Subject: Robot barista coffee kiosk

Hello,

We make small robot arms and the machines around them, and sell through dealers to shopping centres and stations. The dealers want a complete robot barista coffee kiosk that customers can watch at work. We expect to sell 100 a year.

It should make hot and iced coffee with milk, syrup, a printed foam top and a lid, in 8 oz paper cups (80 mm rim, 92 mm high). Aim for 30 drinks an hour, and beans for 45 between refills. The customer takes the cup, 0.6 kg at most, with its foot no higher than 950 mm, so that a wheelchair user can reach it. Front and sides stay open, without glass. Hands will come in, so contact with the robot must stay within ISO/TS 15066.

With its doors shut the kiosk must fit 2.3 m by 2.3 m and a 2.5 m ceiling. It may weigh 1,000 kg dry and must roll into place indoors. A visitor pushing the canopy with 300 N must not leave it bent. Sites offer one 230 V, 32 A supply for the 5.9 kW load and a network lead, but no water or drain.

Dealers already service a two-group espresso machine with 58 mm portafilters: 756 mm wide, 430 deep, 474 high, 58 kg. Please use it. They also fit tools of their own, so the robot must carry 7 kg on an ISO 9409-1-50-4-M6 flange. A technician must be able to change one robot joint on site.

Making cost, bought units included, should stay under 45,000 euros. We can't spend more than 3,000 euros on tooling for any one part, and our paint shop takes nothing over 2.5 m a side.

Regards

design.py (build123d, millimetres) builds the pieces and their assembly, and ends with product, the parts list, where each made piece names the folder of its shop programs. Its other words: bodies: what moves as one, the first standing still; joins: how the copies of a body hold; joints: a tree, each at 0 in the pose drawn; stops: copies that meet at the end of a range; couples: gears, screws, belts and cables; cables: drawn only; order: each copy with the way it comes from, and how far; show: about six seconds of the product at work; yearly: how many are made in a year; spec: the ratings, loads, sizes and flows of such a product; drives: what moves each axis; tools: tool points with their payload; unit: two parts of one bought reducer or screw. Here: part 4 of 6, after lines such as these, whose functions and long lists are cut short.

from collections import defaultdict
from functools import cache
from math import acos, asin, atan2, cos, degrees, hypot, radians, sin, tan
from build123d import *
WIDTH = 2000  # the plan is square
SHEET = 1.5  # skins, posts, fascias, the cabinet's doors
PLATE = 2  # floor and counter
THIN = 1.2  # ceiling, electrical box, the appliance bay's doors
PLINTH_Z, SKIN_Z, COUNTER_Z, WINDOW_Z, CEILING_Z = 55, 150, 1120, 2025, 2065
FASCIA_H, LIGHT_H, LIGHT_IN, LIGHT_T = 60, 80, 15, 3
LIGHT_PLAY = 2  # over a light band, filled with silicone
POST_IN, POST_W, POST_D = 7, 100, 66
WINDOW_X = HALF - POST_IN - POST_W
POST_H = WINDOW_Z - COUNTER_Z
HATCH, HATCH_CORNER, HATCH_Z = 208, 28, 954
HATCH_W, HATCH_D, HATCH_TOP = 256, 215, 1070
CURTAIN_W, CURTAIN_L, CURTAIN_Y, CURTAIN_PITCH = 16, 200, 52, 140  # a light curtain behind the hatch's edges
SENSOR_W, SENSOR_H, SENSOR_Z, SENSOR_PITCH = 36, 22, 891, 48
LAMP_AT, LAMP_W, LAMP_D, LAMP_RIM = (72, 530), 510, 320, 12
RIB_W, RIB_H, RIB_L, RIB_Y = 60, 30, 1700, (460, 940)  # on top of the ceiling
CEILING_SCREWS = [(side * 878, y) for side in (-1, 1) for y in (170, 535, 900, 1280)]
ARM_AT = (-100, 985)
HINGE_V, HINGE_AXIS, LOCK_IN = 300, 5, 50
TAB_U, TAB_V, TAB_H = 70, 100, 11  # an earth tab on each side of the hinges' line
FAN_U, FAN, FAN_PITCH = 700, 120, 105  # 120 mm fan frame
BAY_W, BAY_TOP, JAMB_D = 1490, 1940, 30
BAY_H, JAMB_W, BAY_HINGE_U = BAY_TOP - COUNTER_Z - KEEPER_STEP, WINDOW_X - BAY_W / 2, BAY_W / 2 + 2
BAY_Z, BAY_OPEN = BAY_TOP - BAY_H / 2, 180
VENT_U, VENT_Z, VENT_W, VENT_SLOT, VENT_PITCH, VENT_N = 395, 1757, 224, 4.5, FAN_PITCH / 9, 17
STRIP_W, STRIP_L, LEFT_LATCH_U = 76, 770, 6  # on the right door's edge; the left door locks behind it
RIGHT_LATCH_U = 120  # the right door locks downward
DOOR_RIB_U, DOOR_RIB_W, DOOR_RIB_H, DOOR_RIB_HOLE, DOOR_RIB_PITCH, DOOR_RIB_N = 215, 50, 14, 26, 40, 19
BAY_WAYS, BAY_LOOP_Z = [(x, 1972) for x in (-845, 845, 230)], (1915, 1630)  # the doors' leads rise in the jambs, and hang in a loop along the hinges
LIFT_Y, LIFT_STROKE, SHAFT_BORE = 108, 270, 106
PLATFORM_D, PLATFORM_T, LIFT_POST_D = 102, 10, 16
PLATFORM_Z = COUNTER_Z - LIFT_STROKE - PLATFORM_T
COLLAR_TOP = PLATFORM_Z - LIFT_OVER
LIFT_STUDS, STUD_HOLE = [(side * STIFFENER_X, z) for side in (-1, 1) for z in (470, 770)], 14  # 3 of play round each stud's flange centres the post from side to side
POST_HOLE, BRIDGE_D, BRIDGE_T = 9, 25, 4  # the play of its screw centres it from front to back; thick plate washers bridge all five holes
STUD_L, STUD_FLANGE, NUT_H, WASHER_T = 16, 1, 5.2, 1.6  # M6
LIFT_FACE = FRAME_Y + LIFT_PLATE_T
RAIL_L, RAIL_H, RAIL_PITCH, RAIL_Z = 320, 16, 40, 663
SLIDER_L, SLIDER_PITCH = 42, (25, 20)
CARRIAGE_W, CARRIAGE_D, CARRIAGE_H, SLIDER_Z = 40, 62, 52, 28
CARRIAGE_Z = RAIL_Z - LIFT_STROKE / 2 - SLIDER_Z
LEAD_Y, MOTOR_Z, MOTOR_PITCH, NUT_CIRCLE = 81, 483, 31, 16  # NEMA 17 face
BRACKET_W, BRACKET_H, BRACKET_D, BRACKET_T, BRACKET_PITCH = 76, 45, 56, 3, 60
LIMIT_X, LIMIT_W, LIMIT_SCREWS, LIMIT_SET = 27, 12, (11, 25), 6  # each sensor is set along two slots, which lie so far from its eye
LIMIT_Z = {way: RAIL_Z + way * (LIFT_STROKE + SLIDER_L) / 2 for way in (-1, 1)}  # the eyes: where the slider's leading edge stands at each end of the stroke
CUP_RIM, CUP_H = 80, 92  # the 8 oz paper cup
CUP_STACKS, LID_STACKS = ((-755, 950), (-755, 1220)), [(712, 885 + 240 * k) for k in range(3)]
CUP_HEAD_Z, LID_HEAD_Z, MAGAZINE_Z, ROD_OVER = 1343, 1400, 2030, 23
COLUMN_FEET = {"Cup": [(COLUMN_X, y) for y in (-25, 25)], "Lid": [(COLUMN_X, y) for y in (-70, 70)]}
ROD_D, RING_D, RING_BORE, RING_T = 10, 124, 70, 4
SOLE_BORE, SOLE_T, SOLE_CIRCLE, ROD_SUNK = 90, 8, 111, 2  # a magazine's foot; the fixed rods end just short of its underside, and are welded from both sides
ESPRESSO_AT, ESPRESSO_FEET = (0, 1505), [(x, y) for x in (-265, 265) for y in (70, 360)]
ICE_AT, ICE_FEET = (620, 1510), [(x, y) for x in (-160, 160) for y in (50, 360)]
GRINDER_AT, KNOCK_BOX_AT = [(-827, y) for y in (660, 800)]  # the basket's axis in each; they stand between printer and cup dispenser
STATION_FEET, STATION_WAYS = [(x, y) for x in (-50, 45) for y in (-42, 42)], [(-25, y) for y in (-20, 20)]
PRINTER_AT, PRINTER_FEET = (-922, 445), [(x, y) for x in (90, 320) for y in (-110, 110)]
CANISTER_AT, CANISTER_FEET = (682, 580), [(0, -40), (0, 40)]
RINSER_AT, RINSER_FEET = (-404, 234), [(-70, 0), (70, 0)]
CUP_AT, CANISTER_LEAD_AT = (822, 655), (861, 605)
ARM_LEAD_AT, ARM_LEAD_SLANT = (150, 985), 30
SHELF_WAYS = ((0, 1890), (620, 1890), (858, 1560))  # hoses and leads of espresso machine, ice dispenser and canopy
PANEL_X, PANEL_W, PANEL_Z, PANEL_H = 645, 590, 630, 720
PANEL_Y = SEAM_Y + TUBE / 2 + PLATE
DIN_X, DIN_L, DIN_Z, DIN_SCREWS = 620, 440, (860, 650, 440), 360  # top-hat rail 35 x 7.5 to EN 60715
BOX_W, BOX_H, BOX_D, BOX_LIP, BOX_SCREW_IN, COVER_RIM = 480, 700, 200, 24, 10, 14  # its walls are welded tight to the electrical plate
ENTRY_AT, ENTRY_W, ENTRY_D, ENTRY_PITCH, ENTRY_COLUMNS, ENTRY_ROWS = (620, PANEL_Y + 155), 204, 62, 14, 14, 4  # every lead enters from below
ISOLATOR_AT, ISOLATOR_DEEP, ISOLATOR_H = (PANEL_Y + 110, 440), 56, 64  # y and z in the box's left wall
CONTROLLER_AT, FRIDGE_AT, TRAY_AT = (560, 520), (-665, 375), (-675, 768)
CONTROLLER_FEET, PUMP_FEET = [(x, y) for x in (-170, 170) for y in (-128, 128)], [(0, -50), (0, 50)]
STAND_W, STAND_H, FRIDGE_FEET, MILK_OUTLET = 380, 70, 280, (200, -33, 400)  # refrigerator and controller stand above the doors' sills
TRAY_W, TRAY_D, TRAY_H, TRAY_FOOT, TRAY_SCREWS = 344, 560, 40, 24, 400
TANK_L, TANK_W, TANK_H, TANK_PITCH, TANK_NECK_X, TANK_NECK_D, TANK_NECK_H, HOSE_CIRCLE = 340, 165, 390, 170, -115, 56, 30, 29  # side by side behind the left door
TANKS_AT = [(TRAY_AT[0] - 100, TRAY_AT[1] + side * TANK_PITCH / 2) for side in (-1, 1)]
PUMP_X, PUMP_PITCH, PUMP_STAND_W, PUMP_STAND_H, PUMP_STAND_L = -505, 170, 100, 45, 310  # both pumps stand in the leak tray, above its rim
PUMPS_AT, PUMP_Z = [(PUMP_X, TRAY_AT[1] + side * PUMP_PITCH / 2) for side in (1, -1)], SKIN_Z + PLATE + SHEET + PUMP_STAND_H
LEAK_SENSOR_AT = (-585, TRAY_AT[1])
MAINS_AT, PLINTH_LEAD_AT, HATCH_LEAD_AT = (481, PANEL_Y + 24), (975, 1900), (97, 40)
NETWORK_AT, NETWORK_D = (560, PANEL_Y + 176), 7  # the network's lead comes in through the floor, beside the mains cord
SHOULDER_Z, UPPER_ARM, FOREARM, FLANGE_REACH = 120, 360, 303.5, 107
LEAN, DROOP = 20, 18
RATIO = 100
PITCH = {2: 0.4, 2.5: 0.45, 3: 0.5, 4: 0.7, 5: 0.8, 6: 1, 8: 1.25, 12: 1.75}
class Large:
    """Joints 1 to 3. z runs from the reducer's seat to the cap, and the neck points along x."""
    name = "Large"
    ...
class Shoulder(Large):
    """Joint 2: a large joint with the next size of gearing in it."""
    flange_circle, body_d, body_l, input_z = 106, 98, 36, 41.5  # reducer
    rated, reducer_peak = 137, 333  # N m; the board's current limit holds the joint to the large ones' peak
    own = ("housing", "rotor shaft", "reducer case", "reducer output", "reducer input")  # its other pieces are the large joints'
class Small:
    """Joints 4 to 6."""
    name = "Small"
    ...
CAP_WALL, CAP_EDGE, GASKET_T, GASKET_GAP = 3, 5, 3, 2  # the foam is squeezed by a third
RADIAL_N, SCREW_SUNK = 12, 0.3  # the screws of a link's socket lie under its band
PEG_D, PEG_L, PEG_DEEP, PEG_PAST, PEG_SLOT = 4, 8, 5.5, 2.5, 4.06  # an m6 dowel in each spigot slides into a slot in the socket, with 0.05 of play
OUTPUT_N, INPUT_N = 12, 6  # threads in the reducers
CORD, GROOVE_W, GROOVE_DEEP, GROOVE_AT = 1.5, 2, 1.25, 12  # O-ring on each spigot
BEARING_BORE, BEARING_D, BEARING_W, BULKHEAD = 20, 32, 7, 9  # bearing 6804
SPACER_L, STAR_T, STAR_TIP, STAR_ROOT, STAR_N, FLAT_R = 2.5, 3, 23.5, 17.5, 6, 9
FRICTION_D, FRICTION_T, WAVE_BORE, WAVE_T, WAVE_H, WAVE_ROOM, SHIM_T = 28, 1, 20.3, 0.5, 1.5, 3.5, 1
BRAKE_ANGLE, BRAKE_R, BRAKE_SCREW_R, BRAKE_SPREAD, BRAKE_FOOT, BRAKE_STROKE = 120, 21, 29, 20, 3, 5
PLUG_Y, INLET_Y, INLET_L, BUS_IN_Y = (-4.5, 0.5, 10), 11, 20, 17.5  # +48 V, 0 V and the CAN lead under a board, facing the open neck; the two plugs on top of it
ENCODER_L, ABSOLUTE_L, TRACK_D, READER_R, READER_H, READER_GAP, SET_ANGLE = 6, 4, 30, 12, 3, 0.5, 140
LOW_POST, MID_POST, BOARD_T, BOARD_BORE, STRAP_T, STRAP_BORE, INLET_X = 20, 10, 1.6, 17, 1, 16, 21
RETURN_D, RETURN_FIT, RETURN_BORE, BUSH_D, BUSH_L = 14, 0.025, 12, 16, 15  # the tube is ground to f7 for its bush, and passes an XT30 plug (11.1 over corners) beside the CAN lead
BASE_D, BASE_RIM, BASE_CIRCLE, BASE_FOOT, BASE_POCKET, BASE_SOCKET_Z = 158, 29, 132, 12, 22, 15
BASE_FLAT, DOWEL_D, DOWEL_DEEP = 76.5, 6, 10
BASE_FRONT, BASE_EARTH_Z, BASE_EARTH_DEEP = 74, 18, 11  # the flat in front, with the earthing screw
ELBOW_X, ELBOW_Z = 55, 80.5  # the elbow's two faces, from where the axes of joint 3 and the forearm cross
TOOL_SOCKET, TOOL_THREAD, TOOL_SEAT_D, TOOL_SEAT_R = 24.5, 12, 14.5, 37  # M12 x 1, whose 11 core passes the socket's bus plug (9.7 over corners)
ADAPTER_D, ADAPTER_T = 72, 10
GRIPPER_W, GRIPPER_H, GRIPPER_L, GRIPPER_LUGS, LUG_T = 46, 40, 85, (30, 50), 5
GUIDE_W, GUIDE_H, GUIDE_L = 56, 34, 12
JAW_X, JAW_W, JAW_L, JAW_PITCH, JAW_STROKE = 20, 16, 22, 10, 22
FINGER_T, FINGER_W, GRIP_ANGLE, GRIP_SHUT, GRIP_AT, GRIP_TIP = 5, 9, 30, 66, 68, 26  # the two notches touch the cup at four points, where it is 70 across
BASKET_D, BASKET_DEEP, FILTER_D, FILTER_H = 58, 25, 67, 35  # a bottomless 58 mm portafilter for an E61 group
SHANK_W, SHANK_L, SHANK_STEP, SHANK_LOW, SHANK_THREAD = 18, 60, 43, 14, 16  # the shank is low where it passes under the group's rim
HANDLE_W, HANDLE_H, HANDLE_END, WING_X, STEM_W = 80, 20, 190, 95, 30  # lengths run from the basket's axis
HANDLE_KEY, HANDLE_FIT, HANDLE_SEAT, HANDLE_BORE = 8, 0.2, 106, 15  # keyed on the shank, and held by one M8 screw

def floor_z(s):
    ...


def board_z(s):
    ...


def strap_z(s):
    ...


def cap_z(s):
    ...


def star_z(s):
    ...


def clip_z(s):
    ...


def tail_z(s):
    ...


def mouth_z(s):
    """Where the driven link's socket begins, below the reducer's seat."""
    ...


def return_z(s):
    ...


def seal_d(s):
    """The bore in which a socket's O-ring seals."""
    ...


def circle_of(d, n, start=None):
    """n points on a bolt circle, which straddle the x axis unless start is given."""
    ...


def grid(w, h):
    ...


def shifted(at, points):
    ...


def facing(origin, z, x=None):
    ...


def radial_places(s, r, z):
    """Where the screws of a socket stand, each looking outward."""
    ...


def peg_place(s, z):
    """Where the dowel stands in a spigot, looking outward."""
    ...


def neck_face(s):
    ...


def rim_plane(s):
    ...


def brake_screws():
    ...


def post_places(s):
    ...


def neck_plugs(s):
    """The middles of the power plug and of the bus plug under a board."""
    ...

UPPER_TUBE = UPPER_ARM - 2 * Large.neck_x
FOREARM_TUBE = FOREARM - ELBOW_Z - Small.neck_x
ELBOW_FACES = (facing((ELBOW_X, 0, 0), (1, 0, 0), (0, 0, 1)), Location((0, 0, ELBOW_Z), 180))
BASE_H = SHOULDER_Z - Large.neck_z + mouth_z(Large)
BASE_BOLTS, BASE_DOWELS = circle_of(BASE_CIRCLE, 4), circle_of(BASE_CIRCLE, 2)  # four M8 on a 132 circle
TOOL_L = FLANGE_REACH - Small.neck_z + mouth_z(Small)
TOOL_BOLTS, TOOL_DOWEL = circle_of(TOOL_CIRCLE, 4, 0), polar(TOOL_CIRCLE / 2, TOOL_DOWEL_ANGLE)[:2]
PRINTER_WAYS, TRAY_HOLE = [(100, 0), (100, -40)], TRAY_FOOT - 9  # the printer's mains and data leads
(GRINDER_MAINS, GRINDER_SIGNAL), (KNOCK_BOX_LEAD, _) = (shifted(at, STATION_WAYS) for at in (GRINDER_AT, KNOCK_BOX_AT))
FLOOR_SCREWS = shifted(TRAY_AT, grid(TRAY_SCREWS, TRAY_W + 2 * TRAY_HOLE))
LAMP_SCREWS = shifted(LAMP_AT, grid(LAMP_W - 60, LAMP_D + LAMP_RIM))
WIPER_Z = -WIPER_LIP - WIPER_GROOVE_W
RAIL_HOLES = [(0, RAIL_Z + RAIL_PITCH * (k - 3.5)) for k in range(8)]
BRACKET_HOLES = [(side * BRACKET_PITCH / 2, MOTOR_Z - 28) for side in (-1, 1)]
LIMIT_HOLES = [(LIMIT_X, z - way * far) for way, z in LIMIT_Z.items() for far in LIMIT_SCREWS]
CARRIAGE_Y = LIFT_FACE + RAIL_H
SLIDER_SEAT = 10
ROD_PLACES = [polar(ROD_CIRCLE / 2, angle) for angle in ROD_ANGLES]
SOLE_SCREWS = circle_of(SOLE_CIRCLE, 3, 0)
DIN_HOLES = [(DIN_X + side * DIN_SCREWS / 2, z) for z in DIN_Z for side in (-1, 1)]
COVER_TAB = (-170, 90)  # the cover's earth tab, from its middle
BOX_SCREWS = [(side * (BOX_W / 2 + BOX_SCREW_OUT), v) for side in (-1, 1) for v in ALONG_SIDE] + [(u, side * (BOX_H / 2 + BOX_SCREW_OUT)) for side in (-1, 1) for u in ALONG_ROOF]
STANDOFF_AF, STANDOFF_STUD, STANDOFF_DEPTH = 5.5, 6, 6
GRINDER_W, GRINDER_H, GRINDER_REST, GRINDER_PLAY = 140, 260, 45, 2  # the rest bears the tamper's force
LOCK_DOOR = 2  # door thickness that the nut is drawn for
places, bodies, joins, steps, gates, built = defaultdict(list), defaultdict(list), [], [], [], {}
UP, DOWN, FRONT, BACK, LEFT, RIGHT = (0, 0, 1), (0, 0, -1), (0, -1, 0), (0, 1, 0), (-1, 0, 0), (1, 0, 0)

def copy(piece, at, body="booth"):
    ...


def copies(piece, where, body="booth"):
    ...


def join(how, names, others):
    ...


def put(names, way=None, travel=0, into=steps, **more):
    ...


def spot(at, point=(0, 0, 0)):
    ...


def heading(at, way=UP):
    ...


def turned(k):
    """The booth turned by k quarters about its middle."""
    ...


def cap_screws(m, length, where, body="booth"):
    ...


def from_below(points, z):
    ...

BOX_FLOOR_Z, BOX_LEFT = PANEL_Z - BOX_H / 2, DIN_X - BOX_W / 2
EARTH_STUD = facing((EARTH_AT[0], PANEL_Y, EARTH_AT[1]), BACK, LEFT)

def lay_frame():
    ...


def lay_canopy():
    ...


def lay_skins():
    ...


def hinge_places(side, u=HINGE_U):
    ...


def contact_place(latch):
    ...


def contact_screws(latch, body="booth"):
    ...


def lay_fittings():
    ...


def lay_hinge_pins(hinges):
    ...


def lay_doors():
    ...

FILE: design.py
# Each half of the appliance bay's back has x toward its hinges and z outward; -1 is the left one.
BAY_NAMES = {-1: "left bay", 1: "right bay"}

BAYS = {side: facing((0, WIDTH - POST_IN, BAY_Z), BACK, (side, 0, 0)) for side in BAY_NAMES}
BAY_PIVOT = Location((BAY_HINGE_U, 0, HINGE_AXIS))
BAY_SWINGS = {-1: BAY_PIVOT * Location((0, 0, 0), (0, BAY_OPEN, 0)) * BAY_PIVOT.inverse(), 1: Location()}
BAY_LATCHES = {-1: Location((LEFT_LATCH_U, 0)), 1: Location((RIGHT_LATCH_U, BAY_H / 2), -90)}


def bay_tab(side, way):
    """The earth tab on the jamb (1) or on the door (-1)."""
    return BAY_HINGE_U + way * TAB_U, side * (BAY_Z - BAY_LOOP_Z[way < 0]), -THIN


def lay_bay_wall():
    jambs = copies("Bay jamb", [facing((side * (WINDOW_X - JAMB_W / 2), WIDTH - POST_IN, COUNTER_Z + POST_H / 2), FRONT, UP) for side in BAYS])
    for (side, at), jamb, liner in zip(BAYS.items(), jambs, built["rear liners"]):
        leaves, tab = copies("Hinge fixed leaf", hinge_places(at, BAY_HINGE_U)), copy("Earth tab", at * facing(bay_tab(side, 1), DOWN, RIGHT))
        join("weld", jamb, [tab, *leaves, liner, built["shelf"]])
        steps.append({"group": jamb, "steps": [{"put": [jamb]}, {"put": [tab], "from": FRONT, "travel": 40}, {"put": leaves, "from": BACK, "travel": 20}]})
        put("@" + jamb, BACK, 60)
    head, keeper = copy("Bay head", facing((0, WIDTH - POST_IN, (BAY_TOP + WINDOW_Z) / 2), FRONT, RIGHT)), copy("Door keeper", BAYS[1] * BAY_LATCHES[1])
    join("weld", head, [*jambs, built["fascias"][2]])
    join("weld", keeper, built["shelf"])
    put([head, keeper], BACK, 60)


def lay_bay_doors():
    """The right door is shut and locked first; the left one shuts on its strip."""
    latch = BAYS[1] * BAY_LATCHES[1]
    put(copy("Door contact", contact_place(latch)), path=[[0, 0, 30], [0, 100, 0]])
    put(contact_screws(latch), BACK, 40)
    for side, name in BAY_NAMES.items():
        at, body = BAYS[side] * BAY_SWINGS[side], f"{name} door"
        lock, fan = at * BAY_LATCHES[side] * Location((LOCK_IN, 0), 180), at * Location((VENT_U, side * (BAY_Z - VENT_Z), -THIN))
        door, leaves = copy(body.capitalize(), at * facing((0, 0, 0), DOWN, RIGHT), body), copies("Hinge door leaf", hinge_places(at, BAY_HINGE_U), body)
        welded = [copy("Earth tab", at * facing(bay_tab(side, -1), DOWN, RIGHT), body), copy("Door rib", at * Location((DOOR_RIB_U, 0, -THIN - DOOR_RIB_H), 90), body)]
        aside, inside = [{"put": [door]}], heading(at, DOWN)
        join("weld", door, welded + leaves)
        put([*welded, copy("Fan", fan, body)], inside, 40, aside)
        put(leaves + cap_screws(4, 12, [fan * Location((x, y, THIN)) for x, y in grid(FAN_PITCH, FAN_PITCH)], body), heading(at), 20, aside)
        put(copy("Lock barrel", lock, body), heading(at), 40, aside)
        put(copy("Lock nut", lock * Location((0, 0, LOCK_DOOR - THIN)), body), inside, 40, aside)
        if side < 0:
            put(copy("Lock plug", lock * Location((0, 0), 90), f"{name} lock"), inside, 40, aside)
        else:
            latch = BAYS[-1] * BAY_LATCHES[-1]
            edge = copy("Meeting strip", latch, body)
            join("weld", edge, door)
            put(edge, inside, 40, aside)
            put(copy("Door contact", contact_place(latch), body), inside, 40, aside)
            put(contact_screws(latch, body), heading(at), 40, aside)
        steps.append({"group": body, "steps": aside})
        put("@" + body, BACK, 60)
        lay_hinge_pins(hinge_places(BAYS[side], BAY_HINGE_U))
    lock = places["Lock barrel"][-1]
    put(copy("Lock plug", lock, "right bay lock"), turn={"at": spot(lock), "axis": heading(lock), "angle": 90}, path=[[0, -25, 0], [-300, 0, 0], [0, 150, 0]])  # through the open half, once the door is shut


BY_RIGHT_DOOR = [[0, 400, 0], [1200, 0, 0]]


def lay_lift():
    """The drive is built and aligned on the bench, and goes on to four studs."""
    bench = [{"put": [copy("Lift plate", facing((0, LIFT_FACE, 0), FRONT, RIGHT))]}]
    rail, slider = copy("Lift rail", (0, LIFT_FACE, RAIL_Z)), copy("Lift slider", (0, LIFT_FACE, CARRIAGE_Z + SLIDER_Z), "lift")
    put([rail, slider], BACK, 30, bench)
    screws = cap_screws(3, 10, [facing((x, LIFT_FACE + 5.5, z), BACK) for x, z in RAIL_HOLES])
    put(screws[1:], BACK, 30, bench)
    put(screws[0], BACK, 30, bench, aside={slider: [0, 0, RAIL_PITCH]})
    put(copies("Limit sensor", [facing((LIMIT_X, LIFT_FACE + LIMIT_W / 2, z), (0, 0, way), RIGHT) for way, z in LIMIT_Z.items()]), BACK, 30, bench)
    put(cap_screws(3, 16, [facing((x, LIFT_FACE + LIMIT_W, z), BACK) for x, z in LIMIT_HOLES]), BACK, 30, bench)
    aside, drive, nut = [], (0, LEAD_Y, MOTOR_Z), Location((0, LEAD_Y, CARRIAGE_Z))
    put(copy("Motor bracket", (0, LIFT_FACE, MOTOR_Z)), into=aside)
    put([copy("Lift motor", drive), copy("Lift screw", drive, "lift screw")], DOWN, 350, aside)
    put(cap_screws(3, 6, [(x, LEAD_Y + y, MOTOR_Z + BRACKET_T) for x, y in grid(MOTOR_PITCH, MOTOR_PITCH)]), UP, 20, aside)
    table = []
    put(copy("Lift carriage", (0, CARRIAGE_Y, CARRIAGE_Z), "lift"), into=table)
    put(copy("Lift nut", nut, "lift"), DOWN, 20, table)
    put(cap_screws(3, 10, [nut * facing((x, y, -3.5), DOWN) for x, y in circle_of(NUT_CIRCLE, 4)], "lift"), DOWN, 20, table)
    aside.append({"group": "lift carriage", "steps": table})
    put("@lift carriage", UP, 320, aside)
    bench.append({"group": "lift drive", "steps": aside})
    put("@lift drive", BACK, 30, bench)
    put(cap_screws(5, 8, [facing((x, LIFT_FACE + BRACKET_T, z), BACK) for x, z in BRACKET_HOLES]), BACK, 90, bench)
    put(cap_screws(3, 14, [facing((x, CARRIAGE_Y + SLIDER_SEAT, CARRIAGE_Z + SLIDER_Z + z), BACK) for x, z in grid(*SLIDER_PITCH)], "lift"), BACK, 90, bench)
    steps.append({"group": "lift module", "steps": bench})
    put("@lift module", path=[[0, 20, 0], [0, 0, -40], *BY_RIGHT_DOOR])
    for piece, y in (("Plate washer", LIFT_FACE), ("Nut M6", LIFT_FACE + BRIDGE_T)):
        put(copies(piece, [facing((x, y, z), BACK) for x, z in LIFT_STUDS]), path=BY_RIGHT_DOOR)
    by_hatch = [[0, 0, 60], [0, -200, 0]]
    put(copy("Post wiper", (0, LIFT_Y, COLLAR_TOP + WIPER_Z)), path=by_hatch)
    for side, name in ((-1, "Light curtain sender"), (1, "Light curtain receiver")):
        put(copy(name, (side * HATCH_W / 2, 0, HATCH_Z)), path=[[-side * 70, 0, 0], [0, -100, 0]])
        put(cap_screws(3, 6, [facing((side * (HATCH_W / 2 + SHEET), CURTAIN_Y, HATCH_Z + way * CURTAIN_PITCH / 2), (side, 0, 0)) for way in (-1, 1)]), path=[[side * 20, 0, 0], *BY_RIGHT_DOOR])
    put(copy("Lift post", (0, LIFT_Y, CARRIAGE_Z + 12), "lift"), path=[[0, 0, 620], [0, -200, 0]])
    put(copies("Plate washer", from_below([(0, LIFT_Y)], CARRIAGE_Z), "lift"), path=BY_RIGHT_DOOR)
    put(cap_screws(6, 25, from_below([(0, LIFT_Y)], CARRIAGE_Z - BRIDGE_T), "lift"), path=[[0, 0, -30], *BY_RIGHT_DOOR])
    put(copy("Cup platform", (0, LIFT_Y, PLATFORM_Z), "lift"), path=by_hatch)
    put(copy("Countersunk screw M6x16", (0, LIFT_Y, PLATFORM_Z + PLATFORM_T), "lift"), path=by_hatch)
    put(copy("Cup sensor", (0, HATCH_D, SENSOR_Z)), path=BY_RIGHT_DOOR)
    put(cap_screws(3, 8, [facing((side * SENSOR_PITCH / 2, HATCH_D, SENSOR_Z), FRONT) for side in (-1, 1)]), FRONT, 240)


# name, rail, x of its middle, width, height, depth
DEVICES = (("Main switch", 2, 804, 72, 90, 72), ("Branch breakers", 2, 728, 72, 90, 72), ("Terminal row", 2, 502, 70, 60, 48),
           ("Control supply", 1, 775, 64, 125, 114), ("Lighting supply", 1, 700, 64, 125, 114), ("Safety relay", 1, 610, 90, 100, 114), ("Lift driver", 1, 530, 35, 110, 80), ("Router", 1, 455, 90, 100, 50),
           ("PLC", 0, 720, 180, 100, 75), ("Order computer", 0, 520, 150, 130, 70),
           ("Appliance breakers", 2, 575, 72, 90, 72), ("Contactor", 2, 671, 36, 85, 66), ("Contactor", 2, 632, 36, 85, 66))
BOX_FRONT = facing((DIN_X, PANEL_Y + BOX_D, PANEL_Z), BACK, RIGHT)
COVER_TAB_AT = BOX_FRONT * facing((*COVER_TAB, GASKET_GAP), DOWN, RIGHT)


def tank_neck(at):
    return at[0] + TANK_NECK_X, at[1], SKIN_Z + PLATE + SHEET + TANK_H + TANK_NECK_H


def lay_cabinet():
    floor, by_rear_door = SKIN_Z + PLATE, [[0, 230, 0], [-150, 0, 0], [0, 400, 0]]
    rails = copies("Top-hat rail", [(DIN_X, PANEL_Y, z) for z in DIN_Z])
    put(rails, path=by_rear_door)
    put(copies("Tapping screw 4.8x13", [facing((x, PANEL_Y + 1, z), BACK) for x, z in DIN_HOLES]), path=by_rear_door)
    z = STUD_FLANGE
    for piece, t in (("Nut M6", NUT_H), ("Ring terminal", 1), ("Spring washer", WASHER_T), ("Nut M6", NUT_H)):
        put(copy(piece, EARTH_STUD * Location((0, 0, z))), path=by_rear_door)
        z += t
    isolator = facing((BOX_LEFT, *ISOLATOR_AT), LEFT, UP)
    put(copy("Isolator handle", isolator * Location((0, 0, THIN))), path=[[-60, 0, 0], [0, 450, 0]])
    put(copy("Isolator switch", isolator), path=[[20, 0, 0], *by_rear_door])
    put(copy("Cable entry", (*ENTRY_AT, BOX_FLOOR_Z - THIN)), path=[[0, 0, 20], *by_rear_door])
    put(copy("Mains gland", facing((*MAINS_AT, BOX_FLOOR_Z - THIN), DOWN)), path=[[0, 0, -50], [0, 250, 0], [0, 0, 60], [0, 280, 0]])
    put(copy("Gland nut", facing((*MAINS_AT, BOX_FLOOR_Z), DOWN)), path=[[0, 0, 20], *by_rear_door])
    devices = [copy(name, (x, PANEL_Y, DIN_Z[rail])) for name, rail, x, *_ in DEVICES]
    for device, (_, rail, *_) in zip(devices, DEVICES):
        join("snap", device, rails[rail])
    put(devices, path=by_rear_door)
    built["devices"] = {device.removesuffix("-1"): row for device, row in zip(devices, DEVICES)}
    seal = copy("Box gasket", BOX_FRONT)
    join("glue", seal, built["box"])  # its back is self-adhesive
    put(seal, path=by_rear_door)
    cover, tab = copy("Box cover", BOX_FRONT * facing((0, 0, GASKET_GAP + THIN), DOWN, RIGHT)), copy("Earth tab", COVER_TAB_AT)
    join("weld", tab, cover)
    steps.append({"group": "cover", "steps": [{"put": [cover]}, {"put": [tab], "from": FRONT, "travel": 30}]})
    put("@cover", path=by_rear_door)
    put(copies("Tapping screw 3.5x13", [BOX_FRONT * Location((u, v, GASKET_GAP + THIN)) for u, v in BOX_SCREWS]), path=by_rear_door)

    put(copy("Arm controller", (*CONTROLLER_AT, floor + STAND_H)), path=[[0, 0, 10], [700, 0, 0]])
    tray = copy("Leak tray", Location((*TRAY_AT, floor), 90))
    ends = copies("Tray end", [Location((*TRAY_AT, floor), turn) * Location((0, TRAY_W / 2, 0)) for turn in (180, 0)])
    stand, wet = copy("Pump stand", facing((PUMP_X, TRAY_AT[1], PUMP_Z), DOWN, BACK)), [{"put": [tray]}]
    pumps = [copy(name, (*at, PUMP_Z)) for name, at in zip(("Water pump", "Milk pump"), PUMPS_AT)]
    screws = copies("Tapping screw 4.8x13", [(x, y, PUMP_Z + 2) for at in PUMPS_AT for x, y in shifted(at, PUMP_FEET)])
    join("weld", tray, [*ends, stand])
    for names, way in ((ends[0], FRONT), (ends[1], BACK), (stand, UP), (pumps, UP), (screws, UP)):
        put(names, way, 100, wet)
    steps.append({"group": "tray", "steps": wet})
    put("@tray", path=[[0, 0, 80], [0, -40, 0], [-700, 0, 0]])
    by_left_door = [[0, 0, 100], [-800, 0, 0]]
    put(copies("Tapping screw 4.8x13", [(x, y, floor + STAND_H + 2) for x, y in shifted(CONTROLLER_AT, CONTROLLER_FEET)]), path=[[0, 0, 30], [700, 0, 0]])
    put(copies("Tapping screw 4.8x13", [(x, y, floor + SHEET) for x, y in FLOOR_SCREWS]), path=[[0, 0, 100], [0, -40, 0], [-700, 0, 0]])
    sensor = copy("Leak sensor", (*LEAK_SENSOR_AT, floor + SHEET))
    join("glue", sensor, tray)  # its back is self-adhesive
    put(sensor, path=by_left_door)
    for at, name, lid in zip(TANKS_AT, ("Water barrel", "Waste tank"), ("Suction cap", "Drain cap")):
        tank = copy(name, (*at, floor + SHEET))
        join("rests", tank, tray)
        steps.append({"group": name, "steps": [{"put": [tank]}, {"put": [copy(lid, tank_neck(at))], "from": UP, "travel": TANK_H + 60}]})
        put(f"@{name}", path=by_left_door)
    cold = Location((*FRIDGE_AT, floor + STAND_H))
    fridge = copy("Milk refrigerator", cold)
    join("rests", fridge, built["stands"][0])
    steps.append({"group": "refrigerator", "steps": [{"put": [fridge]}, {"put": [copy("Rinse valve", cold * Location(MILK_OUTLET))], "from": RIGHT, "travel": 20}]})
    put("@refrigerator", path=[by_left_door[0], [0, 15, 0], by_left_door[1]])  # past the door sensor
    put(copy("Mains gland", (*MAINS_AT, floor)), path=[[0, 0, 20], [0, 250, 0], [0, 0, 80], [0, 280, 0]])
    put(copy("Gland nut", (*MAINS_AT, SKIN_Z)), DOWN, 120)
    put(copy("Network gland", (*NETWORK_AT, floor)), path=[[0, 0, 20], [0, 100, 0], [0, 0, 80], [0, 280, 0]])
    put(copy("Network gland nut", (*NETWORK_AT, SKIN_Z)), DOWN, 120)
    ways = [("Arm lead seal", [ARM_LEAD_AT]), ("Canister lead seal", [CANISTER_LEAD_AT, GRINDER_SIGNAL, KNOCK_BOX_LEAD]), ("Printer lead seal", [*shifted(PRINTER_AT, PRINTER_WAYS), GRINDER_MAINS]), ("Small grommet", [SHELF_WAYS[2], *BAY_WAYS]), ("Large grommet", SHELF_WAYS[:2])]
    put([copy(name, (x, y, COUNTER_Z - PLATE)) for name, points in ways for x, y in points], UP, 10)
    put(copy("Small grommet", facing((*PLINTH_LEAD_AT, floor), DOWN)), DOWN, 160)
    put(copy("Hatch grommet", facing((*HATCH_LEAD_AT, HATCH_TOP + SHEET), DOWN)), path=[[0, 0, -60], [-40, 0, 0], [0, -80, 0]])


LED_L, HATCH_LED_L, LED_IN, HATCH_LED_Y = 1760, 180, 28, 25


def lay_lights():
    ceiling, ribs = copy("Ceiling", (0, 0, CEILING_Z)), copies("Ceiling rib", [(0, y, CEILING_Z + THIN) for y in RIB_Y])
    join("weld", ceiling, ribs)
    steps.append({"group": "ceiling", "steps": [{"put": [ceiling]}, {"put": ribs, "from": UP, "travel": 40}]})
    put("@ceiling", path=[[0, 0, -120], [0, -1500, 0]])
    put(copies("Tapping screw 3.5x9.5", from_below(CEILING_SCREWS, CEILING_Z)), DOWN, 20)
    put([copy("Ceiling lamp frame", (*LAMP_AT, CEILING_Z)), copy("Ceiling lamp face", (*LAMP_AT, CEILING_Z - 5))], path=[[0, 0, -200], [0, -800, 0]])
    put(copies("Tapping screw 3.5x13", from_below(LAMP_SCREWS, CEILING_Z - 6)), path=[[0, 0, -200], [0, -800, 0]])
    ledge, fascias, floors = WINDOW_Z + FASCIA_H, built["fascias"], built["floors"]
    for k in range(4):
        upper, lower = copies("LED strip", [turned(k) * Location((0, LED_IN, ledge)), turned(k) * facing((0, LED_IN, SKIN_Z), DOWN, RIGHT)])
        join("glue", upper, fascias[k])
        join("glue", lower, floors[k == 2])
        put(upper, heading(turned(k), FRONT), 50)
        put(lower, DOWN, 110)
    for k in range(4):
        flat = facing((0, LIGHT_IN + LIGHT_T, ledge + (LIGHT_H - LIGHT_PLAY) / 2), FRONT, RIGHT)
        light = copy("Light band side", turned(k) * flat) if k % 2 else copy("Light band front", turned(k) * Location((0, 0, ledge)))
        join("glue", light, fascias[k])  # clear silicone
        put(light, heading(turned(k), FRONT), 120)
    lamp = copy("Hatch LED strip", facing((0, HATCH_LED_Y, HATCH_TOP), DOWN, RIGHT))
    join("glue", lamp, built["hatch"])
    put(lamp, path=[[0, 0, -60], [0, -60, 0]])


def lay_appliances():
    def stand(names, at, points, path, *by_door):
        put([copy(name, at) for name in names], path=[[0, 0, 5], *path])
        put(cap_screws(6, 12, [at * facing((x, y, -PLATE), DOWN) for x, y in points]), path=[[0, 0, -80], *by_door])

    for stacks, turn, name, top in ((CUP_STACKS, 0, "Cup", CUP_HEAD_Z), (LID_STACKS, 180, "Lid", LID_HEAD_Z)):
        for x, y in reversed(stacks):
            at, head, cage = Location((x, y, COUNTER_Z), turn), Location((x, y, top), turn), []
            out = heading(at, LEFT)
            stand([f"{name} dispenser"], at, COLUMN_FEET[name], [[-60 * out[0], 0, 0], [0, -y - 200, 0]], [0, 550 - y, 0], [300 * out[0], 0, 0])
            sole, crown = copy("Magazine foot", head), copy("Magazine ring", head * Location((0, 0, MAGAZINE_Z - top - RING_T)))
            rods, body = copies(f"{name} rod", [head * Location((u, v, ROD_SUNK)) for u, v, _ in ROD_PLACES[:2]]), f"gate {len(gates) + 1}"
            gate = copy(f"Long {name.lower()} rod", head * Location(ROD_PLACES[2]), body)
            gates.append((body, gate, gate.replace(f"Long {name.lower()} rod", f"{name} dispenser"), spot(head, ROD_PLACES[2])))
            join("weld", [sole, crown], rods)
            put(sole, into=cage)
            put(rods, UP, 20, cage)
            put(crown, UP, 20, cage)
            put(gate, UP, MAGAZINE_Z - top + 20, cage)
            steps.append({"group": f"magazine of {sole}", "steps": cage})
            put(f"@magazine of {sole}", path=[[0, 0, 5], [0, -160, 0], [0, 0, -60], [0, -y, 0]])
            put(cap_screws(4, 16, [head * Location((u, v, SOLE_T)) for u, v in SOLE_SCREWS]), UP, 20)
    stand(["Knock box body", "Knock box drawer"], Location((*KNOCK_BOX_AT, COUNTER_Z)), STATION_FEET, [[-350, 0, 0]], [-500, 0, 0])
    stand(["Grinder body", "Grinder hopper", "Grinder lid"], Location((*GRINDER_AT, COUNTER_Z)), STATION_FEET, [[-350, 0, 0]], [-500, 0, 0])
    parked, aside = Location((*GRINDER_AT, COUNTER_Z + GRINDER_REST)), []  # between drinks the portafilter lies in the grinder
    holder, handle = copy("Portafilter", parked), copy("Portafilter handle", parked)
    join("rests", holder, "Grinder body-1")
    put(holder, into=aside)
    put(handle, RIGHT, 20, aside)
    put(cap_screws(8, 60, [parked * facing((HANDLE_SEAT, 0, HANDLE_H / 2), RIGHT)]), RIGHT, HANDLE_END, aside)
    steps.append({"group": "portafilter", "steps": aside})
    put("@portafilter", path=[[150, 0, 0], [0, 0, 450], [-550, 0, 0]])
    stand(["Ice dispenser body", "Ice dispenser trim"], Location((*ICE_AT, COUNTER_Z)), ICE_FEET, [[-80, 0, 0], [0, 600, 0]], [0, 500, 0])
    stand(["Espresso machine body", "Espresso machine steelwork", "Espresso machine keys", "Espresso machine boiler", "Espresso machine pump"], Location((*ESPRESSO_AT, COUNTER_Z)), ESPRESSO_FEET, [[0, 600, 0]], [400, 0, 0], [0, 500, 0])
    stand(["Foam printer body", "Foam printer screen"], Location((*PRINTER_AT, COUNTER_Z)), PRINTER_FEET, [[-550, 0, 0]], [-500, 0, 0])
    stand(["Syrup canister", "Syrup canister lid"], Location((*CANISTER_AT, COUNTER_Z)), CANISTER_FEET, [[0, -700, 0]], [400, 0, 0])
    stand(["Jug rinser"], Location((*RINSER_AT, COUNTER_Z)), RINSER_FEET, [[0, -350, 0]], [-750, 0, 0])
    cup = copy("Paper cup", (*CUP_AT, COUNTER_Z))
    join("rests", cup, built["counter"])
    put(cup, RIGHT, 250)


UPPER_WAY = Vector(0, -sin(radians(LEAN)), cos(radians(LEAN)))
FORE_WAY = Vector(0, -cos(radians(DROOP)), -sin(radians(DROOP)))
BASE_AT = Location((*ARM_AT, COUNTER_Z))
SHOULDER = Vector(*ARM_AT, COUNTER_Z + SHOULDER_Z) + Vector(Large.neck_x - mouth_z(Large), 0, 0)
ELBOW = SHOULDER + UPPER_WAY * UPPER_ARM
CROOK = ELBOW + Vector(mouth_z(Large) - ELBOW_X, 0, 0)
WRIST_1 = CROOK + FORE_WAY * FOREARM + Vector(Small.neck_z, 0, 0)
WRIST_2 = WRIST_1 + Vector(Small.neck_x - mouth_z(Small), 0, -Small.neck_z)
WRIST_3 = WRIST_2 + Vector(0, -Small.neck_z, mouth_z(Small) - Small.neck_x)
# joint, size, frame, the body of its housing, the body of its output
MODULES = (("base", Large, BASE_AT * Location((0, 0, SHOULDER_Z - Large.neck_z)), "shoulder link", "booth"),
           ("shoulder", Shoulder, facing(SHOULDER, RIGHT, UPPER_WAY), "upper arm", "shoulder link"),
           ("elbow", Large, facing(ELBOW, RIGHT, -UPPER_WAY), "upper arm", "forearm"),
           ("wrist 1", Small, facing(WRIST_1, LEFT, -FORE_WAY), "forearm", "wrist 1 link"),
           ("wrist 2", Small, facing(WRIST_2, UP, LEFT), "wrist 1 link", "wrist 2 link"),
           ("wrist 3", Small, facing(WRIST_3, BACK, UP), "wrist 2 link", "flange"))
ELBOW_AT = facing(CROOK, FORE_WAY, RIGHT)
TOOL_AT = MODULES[5][2] * Location((0, 0, mouth_z(Small)))
ADAPTER_AT = facing(spot(TOOL_AT, (0, 0, -TOOL_L)), FRONT, RIGHT)
GRIPPER_AT = ADAPTER_AT * Location((0, 0, ADAPTER_T))
JAWS_AT = GRIPPER_AT * Location((0, 0, GRIPPER_L))
TOOL_SOCKET_AT = TOOL_AT * facing((0, TOOL_SEAT_R, -TOOL_SOCKET), BACK)
BASE_SOCKET_AT = BASE_AT * facing((BASE_FLAT, 0, BASE_SOCKET_Z), RIGHT)


NECKS = [at * neck_face(s) for _, s, at, *_ in MODULES]
ELBOW_SOCKETS = [ELBOW_AT * face for face in ELBOW_FACES]
BASE_TOP = BASE_AT * Location((0, 0, BASE_H))
SOCKETS = (BASE_TOP, NECKS[0], ELBOW_SOCKETS[0], NECKS[4], NECKS[5], TOOL_AT)  # that each joint's hub stands in


def lay_peg(s, frame, z, spigot, body, into):
    at = frame * peg_place(s, z) * Location((0, 0, -PEG_DEEP))
    peg = copy(f"Dowel {PEG_D}x{PEG_L}", at, body)
    join("press", peg, spigot)
    put(peg, heading(at), PEG_L, into)

def lay_module(joint, s, at, held, driven, socket):
    """One joint, built aside: stator, reducer with rotor shaft, hub, brake, encoders and board. Every screw gets threadlocker, and the reducer's two faces get flange sealant."""
    rotor, own, core, tip = f"{joint} rotor", [], [], []
    front, rear, clocked = heading(at, DOWN), heading(at), socket * Location((0, 0, -mouth_z(s)))

    def sized(piece, body=held, z=0):
        size = "Shoulder" if s is Shoulder and piece in s.own else s.name
        built[joint, piece] = copy(f"{size} {piece}", (clocked if body == driven else at) * Location((0, 0, z)), body)
        return built[joint, piece]

    def around(points, z, way=UP, frame=at):
        return [frame * facing((x, y, z), way) for x, y in points]

    case, stator, coils = sized("housing"), sized("stator"), sized("windings")
    join("glue", stator, case)  # epoxy
    put(case, into=own)
    put([stator, coils], front, 80, own)

    put([sized("reducer case"), sized("reducer output", driven), sized("reducer input", rotor)], into=core)
    shaft, magnets = sized("rotor shaft", rotor), sized("rotor", rotor)
    bearing = at * Location((0, 0, s.bearing_z))
    inner, outer = copy("Bearing inner ring", bearing, rotor), copy("Bearing outer ring", bearing, held)
    bush = copy("Tail bush", at * Location((0, 0, tail_z(s) - BUSH_L)), rotor)
    join("glue", magnets, shaft)  # epoxy
    join("press", [inner, bush], shaft)
    join("glue", outer, case)  # removable retaining compound
    put(shaft, rear, 20, core)
    put(cap_screws(s.input_m, s.input_l, around(circle_of(s.input_circle, INPUT_N), s.input_z + s.input_seat), rotor), rear, 70, core)
    for names in (magnets, [inner, outer], bush):
        put(names, rear, 60, core)
    own.append({"group": f"{joint} cartridge", "steps": core})
    put(f"@{joint} cartridge", front, 110, own)
    put(cap_screws(s.flange_m, s.flange_l, around(circle_of(s.flange_circle, s.flange_n), s.flange_m + 0.5 - s.flange_t, DOWN), held), front, 40, own)

    output, tube = sized("hub", driven), sized("return tube", driven)
    join("glue", tube, output)  # retaining compound
    put(output, into=tip)
    put(tube, rear, 30, tip)
    lay_peg(s, clocked, mouth_z(s) - s.collar / 2, output, driven, tip)
    put(copy(f"{s.name} O-ring", at * Location((0, 0, mouth_z(s) - GROOVE_AT - GROOVE_W / 2)), driven), into=tip, in_place="opened")
    own.append({"group": f"{joint} hub", "steps": tip})
    put(f"@{joint} hub", front, 140, own)
    put(cap_screws(s.output_m, s.output_l, around(circle_of(s.output_circle, OUTPUT_N), -s.output_z - s.output_seat, DOWN, clocked), driven), front, 30, own)

    spring = star_z(s) + STAR_T + FRICTION_T
    shims = round((WAVE_ROOM - WAVE_H - WAVE_T * (s.waves - 1)) / SHIM_T)  # picked by thickness, until the star slips at its torque
    stack = [("Spacer ring", s.bearing_z + BEARING_W), ("Friction washer", star_z(s) - FRICTION_T), ("Brake star", star_z(s)), ("Friction washer", star_z(s) + STAR_T)]
    stack += [("Wave washer", spring + WAVE_T * k) for k in range(s.waves)] + [("Shim ring", clip_z(s) - SHIM_T * k) for k in range(shims, 0, -1)] + [("Circlip", clip_z(s))]
    for piece, z in stack:
        put(copy(piece, at * Location((0, 0, z)), f"{joint} star" if piece == "Brake star" else rotor), rear, 70, own)
    track = copy("Rotor encoder ring", at * Location((0, 0, tail_z(s) - ENCODER_L)), rotor)
    join("glue", track, shaft)  # removable retaining compound
    put(track, rear, 70, own)
    brake = at * Location((0, 0, floor_z(s)), BRAKE_ANGLE)
    put([copy("Brake solenoid", brake, held), copy("Brake pin", brake, f"{joint} brake")], rear, 70, own)
    put(cap_screws(2.5, 8, around(brake_screws(), floor_z(s) + BRAKE_FOOT), held), rear, 70, own)
    put(copies(f"Standoff M3x{LOW_POST}", around(post_places(s), floor_z(s)), held), rear, 70, own)
    board = sized("servo board", z=board_z(s))
    upper, lower = at * Location((0, 0, board_z(s) + BOARD_T)), at * Location((0, 0, board_z(s)))
    above = [copy(piece, upper * Location(point), held) for piece, point in (
        ("Output encoder reader", (0, READER_R)), ("Angled power connector", (INLET_X, INLET_Y)), ("Bus connector", (INLET_X, BUS_IN_Y)), (f"{s.name} motor connector", (0, -s.lead_r)), ("Brake connector", (0, s.lead_r)))]
    below = [copy(piece, lower * facing(point, DOWN, x), held) for piece, point, x in (
        ("Rotor encoder reader", (0, READER_R), RIGHT), ("Power connector", neck_plugs(s)[0], RIGHT), ("Bus connector", neck_plugs(s)[1], BACK))]
    join("solder", above + below, board)
    own.append({"group": f"{joint} board", "steps": [{"put": [board]}, {"put": below, "from": front, "travel": 10}, {"put": above, "from": rear, "travel": 10}]})
    put(f"@{joint} board", rear, 50, own)
    put(copies(f"Standoff M3x{MID_POST}", around(post_places(s), board_z(s) + BOARD_T), held), rear, 50, own)
    absolute, grub = at * Location((0, 0, return_z(s)[1] - ABSOLUTE_L), SET_ANGLE - 90), []  # comes off by its set screw, so that the board can be changed
    put(copy("Output encoder ring", absolute, driven), into=grub)
    put(copy("Set screw M2x6", absolute * facing((0, (RETURN_D - RETURN_FIT) / 2 + 6, ABSOLUTE_L / 2), BACK), driven), heading(absolute, BACK), 10, grub)
    own.append({"group": f"{joint} output encoder", "steps": grub})
    put(f"@{joint} output encoder", rear, 50, own)
    put(sized("cable plate", z=strap_z(s)), rear, 50, own)
    put(copy("Joint grommet", at * Location((0, 0, strap_z(s))), held), rear, 50, own)
    put(copies(f"Standoff M3x{s.top_post}", around(post_places(s), strap_z(s) + STRAP_T), held), rear, 50, own)
    seal = copy(f"{s.name} gasket", at * rim_plane(s).location, held)
    join("glue", seal, case)  # its back is self-adhesive
    put(seal, rear, 60, own)
    return {"group": f"{joint} joint", "steps": own}


def close_socket(s, face, body, into):
    """The radial screws of a socket, and the band over them."""
    for at in radial_places(s, s.collar_d / 2 - SCREW_SUNK, -s.collar / 2):
        put(copy(f"Countersunk screw M{s.radial_m}x{s.radial_l}", face * at, body), heading(face * at), s.radial_l + 2, into)
    put(copy(f"{s.name} band", face * Location((0, 0, 0.5 - s.collar)), body), into=into, in_place="opened")


def lay_link(name, s, face, length, body):
    at = face * Location((0, 0, length / 2))
    seals = copies(f"{s.name} O-ring", [at * Location((0, 0, side * (length / 2 + GROOVE_AT + GROOVE_W / 2))) for side in (-1, 1)], body)
    tube, aside = copy(name, at, body), []
    put(tube, into=aside)
    put(seals, into=aside, in_place="opened")
    for side in (-1, 1):
        lay_peg(s, at, side * (length + s.collar) / 2, tube, body, aside)
    return {"group": name, "steps": aside}


def lay_arm():
    """Each lead is plugged in through the open neck before its socket is closed, and on top of the next board before the caps go on."""
    groups = [lay_module(*module, socket) for module, socket in zip(MODULES, SOCKETS)]
    large, small = ELBOW_SOCKETS
    arm = []

    def add_on(group, way, s, face, body):
        if isinstance(group, dict):
            arm.append(group)
        put("@" + group["group"] if isinstance(group, dict) else group, way and heading(face, way), 40, arm)
        if way:
            close_socket(s, face, body, arm)

    add_on(lay_link("Upper arm tube", Large, NECKS[1], UPPER_TUBE, "upper arm"), None, Large, None, None)
    add_on(groups[1], DOWN, Large, NECKS[1], "upper arm")
    add_on(groups[2], DOWN, Large, NECKS[2], "upper arm")
    add_on(groups[0], DOWN, Large, NECKS[0], "shoulder link")
    add_on(copy("Elbow", ELBOW_AT, "forearm"), DOWN, Large, large, "forearm")
    add_on(lay_link("Forearm tube", Small, small, FOREARM_TUBE, "forearm"), UP, Small, small, "forearm")
    for k, body in ((3, "forearm"), (4, "wrist 1 link"), (5, "wrist 2 link")):
        add_on(groups[k], DOWN, Small, NECKS[k], body)
    flange = [{"put": [copy("Tool flange", TOOL_AT, "flange")]}]  # its socket is screwed in while the lead can still turn with it
    put(copy("Tool socket", TOOL_SOCKET_AT, "flange"), heading(TOOL_SOCKET_AT), 15, flange)
    add_on({"group": "tool flange", "steps": flange}, DOWN, Small, TOOL_AT, "flange")
    dowels = copies("Dowel 6x20", [BASE_AT * Location((x, y, -11)) for x, y in BASE_DOWELS])
    join("press", dowels, "Arm plate-1")
    put(dowels, UP, 20)
    put(copy("Base", BASE_AT), UP, 20)
    put(copy("Base socket", BASE_SOCKET_AT), RIGHT, 20)
    put(cap_screws(8, 25, [BASE_AT * Location((x, y, BASE_FOOT)) for x, y in BASE_BOLTS]), UP, 60)
    put(cap_screws(4, 10, [BASE_AT * facing((0, -BASE_FRONT, BASE_EARTH_Z), FRONT)]), FRONT, 20)
    steps.append({"group": "arm", "steps": arm})
    put("@arm", path=[[0, 0, 60], [0, -1100, 0]])
    close_socket(Large, BASE_TOP, "booth", steps)
    for _, s, at, held, _ in MODULES:
        put(copy(f"{s.name} cap", at, held), heading(at), 40)
        put(copies("Countersunk screw M3x8", [at * Location((x, y, cap_z(s))) for x, y in post_places(s)], held), heading(at), 20)
    plug = copy("Base plug", BASE_SOCKET_AT)
    put(plug, RIGHT, 20)

    put(copy("Dowel 6x18", TOOL_AT * Location((*TOOL_DOWEL, DOWEL_DEEP - TOOL_L - 18)), "flange"), FRONT, 20)  # it stands on the floor of the flange's H7 hole, and the gripper shuts it in
    put(copy("Gripper adapter", ADAPTER_AT, "flange"), FRONT, 20)
    put(cap_screws(6, 10, [ADAPTER_AT * Location((x, y, ADAPTER_T - 6.5)) for x, y in TOOL_BOLTS], "flange"), FRONT, 20)
    jaws = [copy("Gripper jaw", JAWS_AT * Location((0, 0, 0), turn), body) for turn, body in ((0, "right jaw"), (180, "left jaw"))]
    put([copy("Gripper body", GRIPPER_AT, "flange"), copy("Gripper guide", JAWS_AT, "flange"), *jaws], FRONT, 20)
    put(cap_screws(4, 12, [GRIPPER_AT * Location((x, y, LUG_T)) for x, y in grid(*GRIPPER_LUGS)], "flange"), FRONT, 20)
    for side, body in ((1, "right jaw"), (-1, "left jaw")):
        under = -GRIPPER_H / 2 - FINGER_T
        put(copy("Finger", JAWS_AT * facing((0, under + FINGER_T * (side > 0), GUIDE_L), (0, -side, 0), (side, 0, 0)), body), DOWN, 20)
        put(cap_screws(4, 12, [JAWS_AT * facing((side * JAW_X, under, GUIDE_L + JAW_L / 2 + k * JAW_PITCH / 2), FRONT) for k in (-1, 1)], body), DOWN, 20)
    put(copy("Tool plug", TOOL_SOCKET_AT, "flange"), heading(TOOL_SOCKET_AT), 15)


for lay in (lay_frame, lay_canopy, lay_skins, lay_bay_wall, lay_fittings, lay_lift, lay_cabinet, lay_lights, lay_arm, lay_appliances, lay_doors, lay_bay_doors):
    lay()

# ---------------------------------------------------------------- what each piece is
GREY, WHITE, RED, SILVER = "#a3a7ad paint", "#f0efe6 paint", "#861c30 paint", "#d5d7da paint"
STEEL, SKIN_STEEL, ALUMINIUM, CAST, STAINLESS = "mild steel S235", "steel DC01", "aluminium 6061-T6", "aluminium A356", "stainless steel 304"
pieces = {}


def made(material, finish, *names):
    for name in names:
        pieces[name] = {"folder": name.lower().replace(" ", "_"), "material": material, "finish": finish}


def bought(name, unit, material, finish, grams, threads=(), **more):
    pieces[name] = {"bought": unit, "material": material, "finish": finish, "grams": grams, **({"threads": list(threads)} if threads else {}), **more}


def thread(m, start, way, length, male=False, pitch=None):
    return {"male": male, "d": m, "pitch": pitch or PITCH[m], "from": list(start), "to": list(Vector(start) + Vector(way) * length)}


def threads(m, points, z, way, length):
    return [thread(m, (x, y, z), way, length) for x, y in points]


made(STEEL, WHITE, "Side rail", "Cross rail", "Front rail", "Leg", "Skin stiffener", "Stiffener foot", "Upright", "Left lintel", "Middle lintel", "Right lintel", "Castor pad", "Arm plate", "Front floor", "Rear floor", "Counter", "Rear shelf", "Lift plate", "Motor bracket", "Electrical plate", "Door keeper", "Meeting strip", "Appliance stand")
made(STEEL, "zinc steel", "Plate washer")
made(SKIN_STEEL, GREY, "Front skin", "Rear corner", "Side panel", "Right side panel", "Door", "Post cover", "Bay panel", "Fascia", "Fascia corner", "Fascia ledge", "Roof")
made(SKIN_STEEL, WHITE, "Plinth front", "Plinth side", "Post liner", "Front post liner", "Left mid post", "Right mid post", "Partition", "Left header", "Right header", "Ceiling", "Ceiling rib", "Box roof", "Box floor", "Box side", "Box switch side", "Box cover")
made(SKIN_STEEL, WHITE, "Bay jamb", "Bay head", "Left bay door", "Right bay door", "Door rib")
made("foam", "grey rubber", "Box gasket")  # closed-cell EPDM
made("acrylic", "#ffffff plastic", "Light band front", "Light band side")
made(STAINLESS, WHITE, "Hatch box", "Hatch top", "Hatch side", "Lift shaft", "Post collar", "Drain stub")  # welded to skin and counter with 309L
made(STAINLESS, WHITE, "Magazine foot", "Magazine ring", "Cup rod", "Lid rod", "Long cup rod", "Long lid rod")
made(STAINLESS, "stainless steel", "Leak tray", "Tray end", "Pump stand", "Lift post")
made("acetal (POM)", "white plastic", "Cup platform")
made(ALUMINIUM, "aluminium", "Lift carriage", "Tool flange", "Gripper adapter", "Finger", "Upper arm tube", "Forearm tube")
made(ALUMINIUM, "#8b8985 paint", "Base")
made(CAST, SILVER, "Elbow")
made("steel C45", "blackened steel", "Brake star")
made("phosphor bronze", "bronze", "Friction washer")
for s, frame in ((Large, 25), (Small, 17)):
    n = s.name
    made(CAST, RED, f"{n} housing")
    made(ALUMINIUM, "aluminium", f"{n} cap", f"{n} hub")
    made("steel C45", "blackened steel", f"{n} rotor shaft")
    made(STAINLESS, "stainless steel", f"{n} return tube", f"{n} cable plate")
    made("foam", "grey rubber", f"{n} gasket")  # closed-cell EPDM
    made("silicone", "#b9b7b2 plastic", f"{n} band")
    made("FR4", "green", f"{n} servo board")
    # Made to order, as an arm maker's are: both have scalloped flanges and a crown slimmer than the stock unit's, and size 17 has a smaller flange and output and M2.5 in its input.
    reducer = f"strain wave reducer, high-torque hollow unit {frame} made to order, with crossed roller bearing and lip seals, {RATIO} to 1, {s.rated} N m, peak {s.peak} N m, bore {s.bore}"
    bought(f"{n} reducer case", reducer, "alloy steel", "bright steel", {25: 1400, 17: 520}[frame])
    bought(f"{n} reducer output", reducer, "bearing steel", "bright steel", {25: 420, 17: 160}[frame], threads(s.output_m, circle_of(s.output_circle, OUTPUT_N), -s.output_z, UP, 1.5 * s.output_m))
    bought(f"{n} reducer input", reducer, "alloy steel", "bright steel", {25: 150, 17: 105}[frame], threads(s.input_m, circle_of(s.input_circle, INPUT_N), s.input_z, DOWN, s.input_deep))
    motor = f"frameless torque motor {s.stator_d} x {s.stack}, bore {s.rotor_bore}, without Hall sensors, wound for 3000 rpm at 48 V, " + {25: "2.4 N m at 15.5 A, peak 6.7 N m", 17: "0.5 N m at 5.5 A, peak 1.4 N m"}[frame]
    bought(f"{n} stator", motor, "laminated silicon steel", "steel", {25: 291, 17: 68}[frame])
    bought(f"{n} windings", motor, "copper, potted", "copper", {25: 170, 17: 70}[frame])
    bought(f"{n} rotor", motor, "steel ring with neodymium magnets", "nickel", {25: 191, 17: 54}[frame])
    bought(f"{n} motor connector", f"JST VH header and latching plug, {s.motor_ways} ways, 250 V, 10 A a way", "PA66", "white plastic", 0.6 * s.motor_ways)
    pieces[f"{n} O-ring"] = {"bought": f"ORING {seal_d(s) - 2 * GROOVE_DEEP:g}x{CORD}", "material": "rubber NBR", "finish": "black rubber"}
made(CAST, RED, "Shoulder housing")
made("steel C45", "blackened steel", "Shoulder rotor shaft")
made(ALUMINIUM, "aluminium", "Portafilter handle")
# The shoulder's unit has the flange, crown and output of size 25; its circular spline is cut in the case itself.
reducer = f"strain wave reducer, hollow unit 32 made to order, with crossed roller bearing and lip seals, {RATIO} to 1, {Shoulder.rated} N m, peak {Shoulder.reducer_peak} N m, bore {Shoulder.bore}"
bought("Shoulder reducer case", reducer, "alloy steel", "bright steel", 2100)
bought("Shoulder reducer output", reducer, "bearing steel", "bright steel", 420, pieces["Large reducer output"]["threads"])
bought("Shoulder reducer input", reducer, "alloy steel", "bright steel", 160, threads(Shoulder.input_m, circle_of(Shoulder.input_circle, INPUT_N), Shoulder.input_z, DOWN, Shoulder.input_deep))
for name in places:
    kind, _, size = name.rpartition(" ")
    if standard := {"Cap screw": "ISO4762", "Countersunk screw": "ISO10642", "Set screw": "ISO4026", "Tapping screw": "TAPPING", "Dowel": "ISO2338", "Nut": "ISO4032", "Washer": "ISO7089"}.get(kind):
        pieces[name] = {"bought": f"{standard} {size}"}
for length in (MID_POST, Small.top_post, LOW_POST):
    bought(f"Standoff M3x{length}", f"male-female hexagon standoff M3 x {length} + 6, 5.5 across flats, brass", "brass", "brass", round(0.2227 * length, 2), [thread(3, (0, 0, -0.75), DOWN, STANDOFF_STUD - 0.75, True), thread(3, (0, 0, length), DOWN, STANDOFF_DEPTH)])
pieces["Bearing inner ring"] = pieces["Bearing outer ring"] = {"bought": "BEARING 6804"}
bought("Spacer ring", "spacer ring 20 x 23.5 x 2.5", "steel", "steel", 2.3)
bought("Wave washer", "wave spring washer 20.3 x 28 x 0.5, free height 2, 120 N at 1.5", "spring steel", "blackened steel", 1.1, flexible=True)
bought("Shim ring", "shim ring DIN 988 20 x 28 x 1", "spring steel", "steel", 2.4)
bought("Circlip", "external circlip DIN 471 20 x 1.2", "spring steel", "blackened steel", 1.3, flexible=True)
bought("Power connector", "XT30 upright header and keyed plug, 500 V 15 A, 30 A peak", "PA66", "yellow plastic", 2)
bought("Angled power connector", "XT30 right-angle header and keyed plug, 500 V 15 A, 30 A peak", "PA66", "yellow plastic", 2.5)
bought("Bus connector", "JST GH header and latching plug, 6 ways, 50 V 1 A", "PA66", "white plastic", 0.5)
bought("Brake connector", "JST GH header and latching plug, 2 ways, 50 V 1 A", "PA66", "white plastic", 0.2)
bought("Tail bush", "wrapped composite bush 14 x 16 x 15", "mild steel strip with sintered bronze and PTFE lining", "tin-plated steel", 5.3)
BRAKE = "pin brake solenoid 48 V 3 W, spring applied, stroke 5"
bought("Brake solenoid", BRAKE, "zinc steel", "zinc steel", 18)
bought("Brake pin", BRAKE, "hardened steel", "steel", 1)
bought("Rotor encoder ring", "magnetic encoder ring, bore 20, 64 poles", "steel with a ferrite track", "black", 14)
bought("Rotor encoder reader", "incremental encoder reader, A B Z, 16384 steps, 3.3 V", "epoxy", "black plastic", 0.3)
bought("Output encoder ring", "magnetic encoder ring, bore 14, two tracks, tapped for a set screw", "steel with a ferrite track", "black", 12, [thread(2, (0, TRACK_D / 2, ABSOLUTE_L / 2), FRONT, (TRACK_D - RETURN_D) / 2)])
bought("Output encoder reader", "absolute encoder reader, 19 bit, SPI, 3.3 V", "epoxy", "black plastic", 0.3)
bought("Base socket", "circular connector M20, 2 power pins, 6 signal pins and earth, panel, 60 V 25 A", "aluminium", "dark grey paint", 25, [thread(20, (0, 0, 0), DOWN, 12, True, 1.5), thread(20, (0, 0, 4), UP, 10, True, 1.5)])
bought("Base plug", "keyed circular plug M20, 2 power pins, 6 signal pins and earth, with bend relief, 60 V 25 A", "aluminium", "#4d4a3a paint", 70, [thread(20, (0, 0, 4), UP, 10, False, 1.5)])
bought("Tool socket", "circular connector M8, 8 pins, panel, with an M12 x 1 fixing thread, 30 V 2 A", "brass", "nickel", 9, [thread(TOOL_THREAD, (0, 0, 0), DOWN, 8, True, 1), thread(8, (0, 0, 3), UP, 6, True, 1)])
bought("Tool plug", "keyed circular plug M8, 8 pins, 30 V 2 A", "polyurethane", "black plastic", 5, [thread(8, (0, 0, 3), UP, 6, False, 1)])
GRIPPER = "electric parallel gripper with servo motor, rack and pinion, 24 V 15 W, 50 N, stroke 44, RS485"
bought("Gripper body", GRIPPER, "aluminium", "aluminium", 480)
bought("Gripper guide", GRIPPER, "steel", "dark grey paint", 110)
bought("Gripper jaw", GRIPPER, "aluminium", "#c9c9d2 paint", 45, [thread(4, (JAW_X, way * GRIPPER_H / 2, GUIDE_L + JAW_L / 2 + k * JAW_PITCH / 2), (0, -way, 0), 8) for way in (-1, 1) for k in (-1, 1)])

ESPRESSO, ICE, PRINTER, CANISTER = "two-group espresso machine 230 V 3300 W with thermostat and thermal fuse, milk frother with a spout, and keypad interface", "ice maker and dispenser 230 V 450 W, 70 kg a day", "coffee foam printer 230 V 60 W", "syrup canister with dosing pump 24 V 10 W"
bought("Espresso machine body", ESPRESSO, "steel", "#f2f3f2 paint", 30000, threads(6, ESPRESSO_FEET, 0, UP, 12))
bought("Espresso machine steelwork", ESPRESSO, "stainless steel", "chrome", 14000)
bought("Espresso machine keys", ESPRESSO, "ABS", "dark grey plastic", 20)
bought("Espresso machine boiler", ESPRESSO, "copper", "copper", 9000)
bought("Espresso machine pump", ESPRESSO, "brass", "brass", 5000)
GRINDER = f"compact on-demand espresso grinder with built-in automatic tamper for {BASKET_D} mm portafilters, 1 kg hopper, start input and ready contact, thermal cut-out, 230 V 350 W"
bought("Grinder body", GRINDER, "aluminium", "black paint", 8000, threads(6, STATION_FEET, 0, UP, 12))
bought("Grinder hopper", GRINDER, "copolyester", "clear", 210)
bought("Grinder lid", GRINDER, "PP", "black plastic", 48)
KNOCK_BOX = f"electric knock box with a rotary scraper for {BASKET_D} mm portafilters, 3.3 l drawer, 24 V 24 W"
bought("Knock box body", KNOCK_BOX, "stainless steel", "stainless steel", 1800, threads(6, STATION_FEET, 0, UP, 12))
bought("Knock box drawer", KNOCK_BOX, "PP", "black plastic", 170)
bought("Portafilter", f"bottomless portafilter {BASKET_D} mm for an E61 group, with an 18 g basket, without handle", "stainless steel", "stainless steel", 380, [thread(8, (SHANK_L, 0, HANDLE_H / 2), LEFT, SHANK_THREAD)])
bought("Ice dispenser body", ICE, "steel", "black paint", 43000, threads(6, ICE_FEET, 0, UP, 12))
bought("Ice dispenser trim", ICE, "stainless steel", "#b8c2cb paint", 2000)
bought("Foam printer body", PRINTER, "steel", "#c9ccd2 paint", 11500, threads(6, PRINTER_FEET, 0, UP, 12))
bought("Foam printer screen", PRINTER, "glass", "black plastic", 300)
for name, top, more in (("Cup", CUP_HEAD_Z, ""), ("Lid", LID_HEAD_Z, " with cup seat and 60 N lid press")):
    bought(f"{name} dispenser", f"{name.lower()} dispenser{more} on a column, for {CUP_RIM} mm rims, 24 V 8 W", "steel", "#f4f4ee paint", 3200, threads(6, COLUMN_FEET[name], 0, UP, 12) + threads(4, SOLE_SCREWS, top - COUNTER_Z, DOWN, 10))
bought("Syrup canister", CANISTER, "PP", "#e4e4e8 plastic", 2200, threads(6, CANISTER_FEET, 0, UP, 12))
bought("Syrup canister lid", CANISTER, "stainless steel", "stainless steel", 150)
bought("Jug rinser", "jug rinser with drip tray, G3/8", "PP", "#15171f plastic", 600, threads(6, RINSER_FEET, 0, UP, 12))
bought("Paper cup", f"paper cup {CUP_RIM} x {CUP_H}", "card", "#efeadb plastic", 8, prop=True)
bought("Ceiling lamp frame", "LED panel light 24 V 24 W", "aluminium", "white paint", 900)
bought("Ceiling lamp face", "LED panel light 24 V 24 W", "acrylic", "#ffffff plastic", 400)
bought("LED strip", "self-adhesive LED strip 24 V 14 W, 1760 long", "silicone", "#ffffff plastic", 60)
bought("Hatch LED strip", "self-adhesive LED strip 24 V 3 W, 180 long", "silicone", "#ffffff plastic", 6)
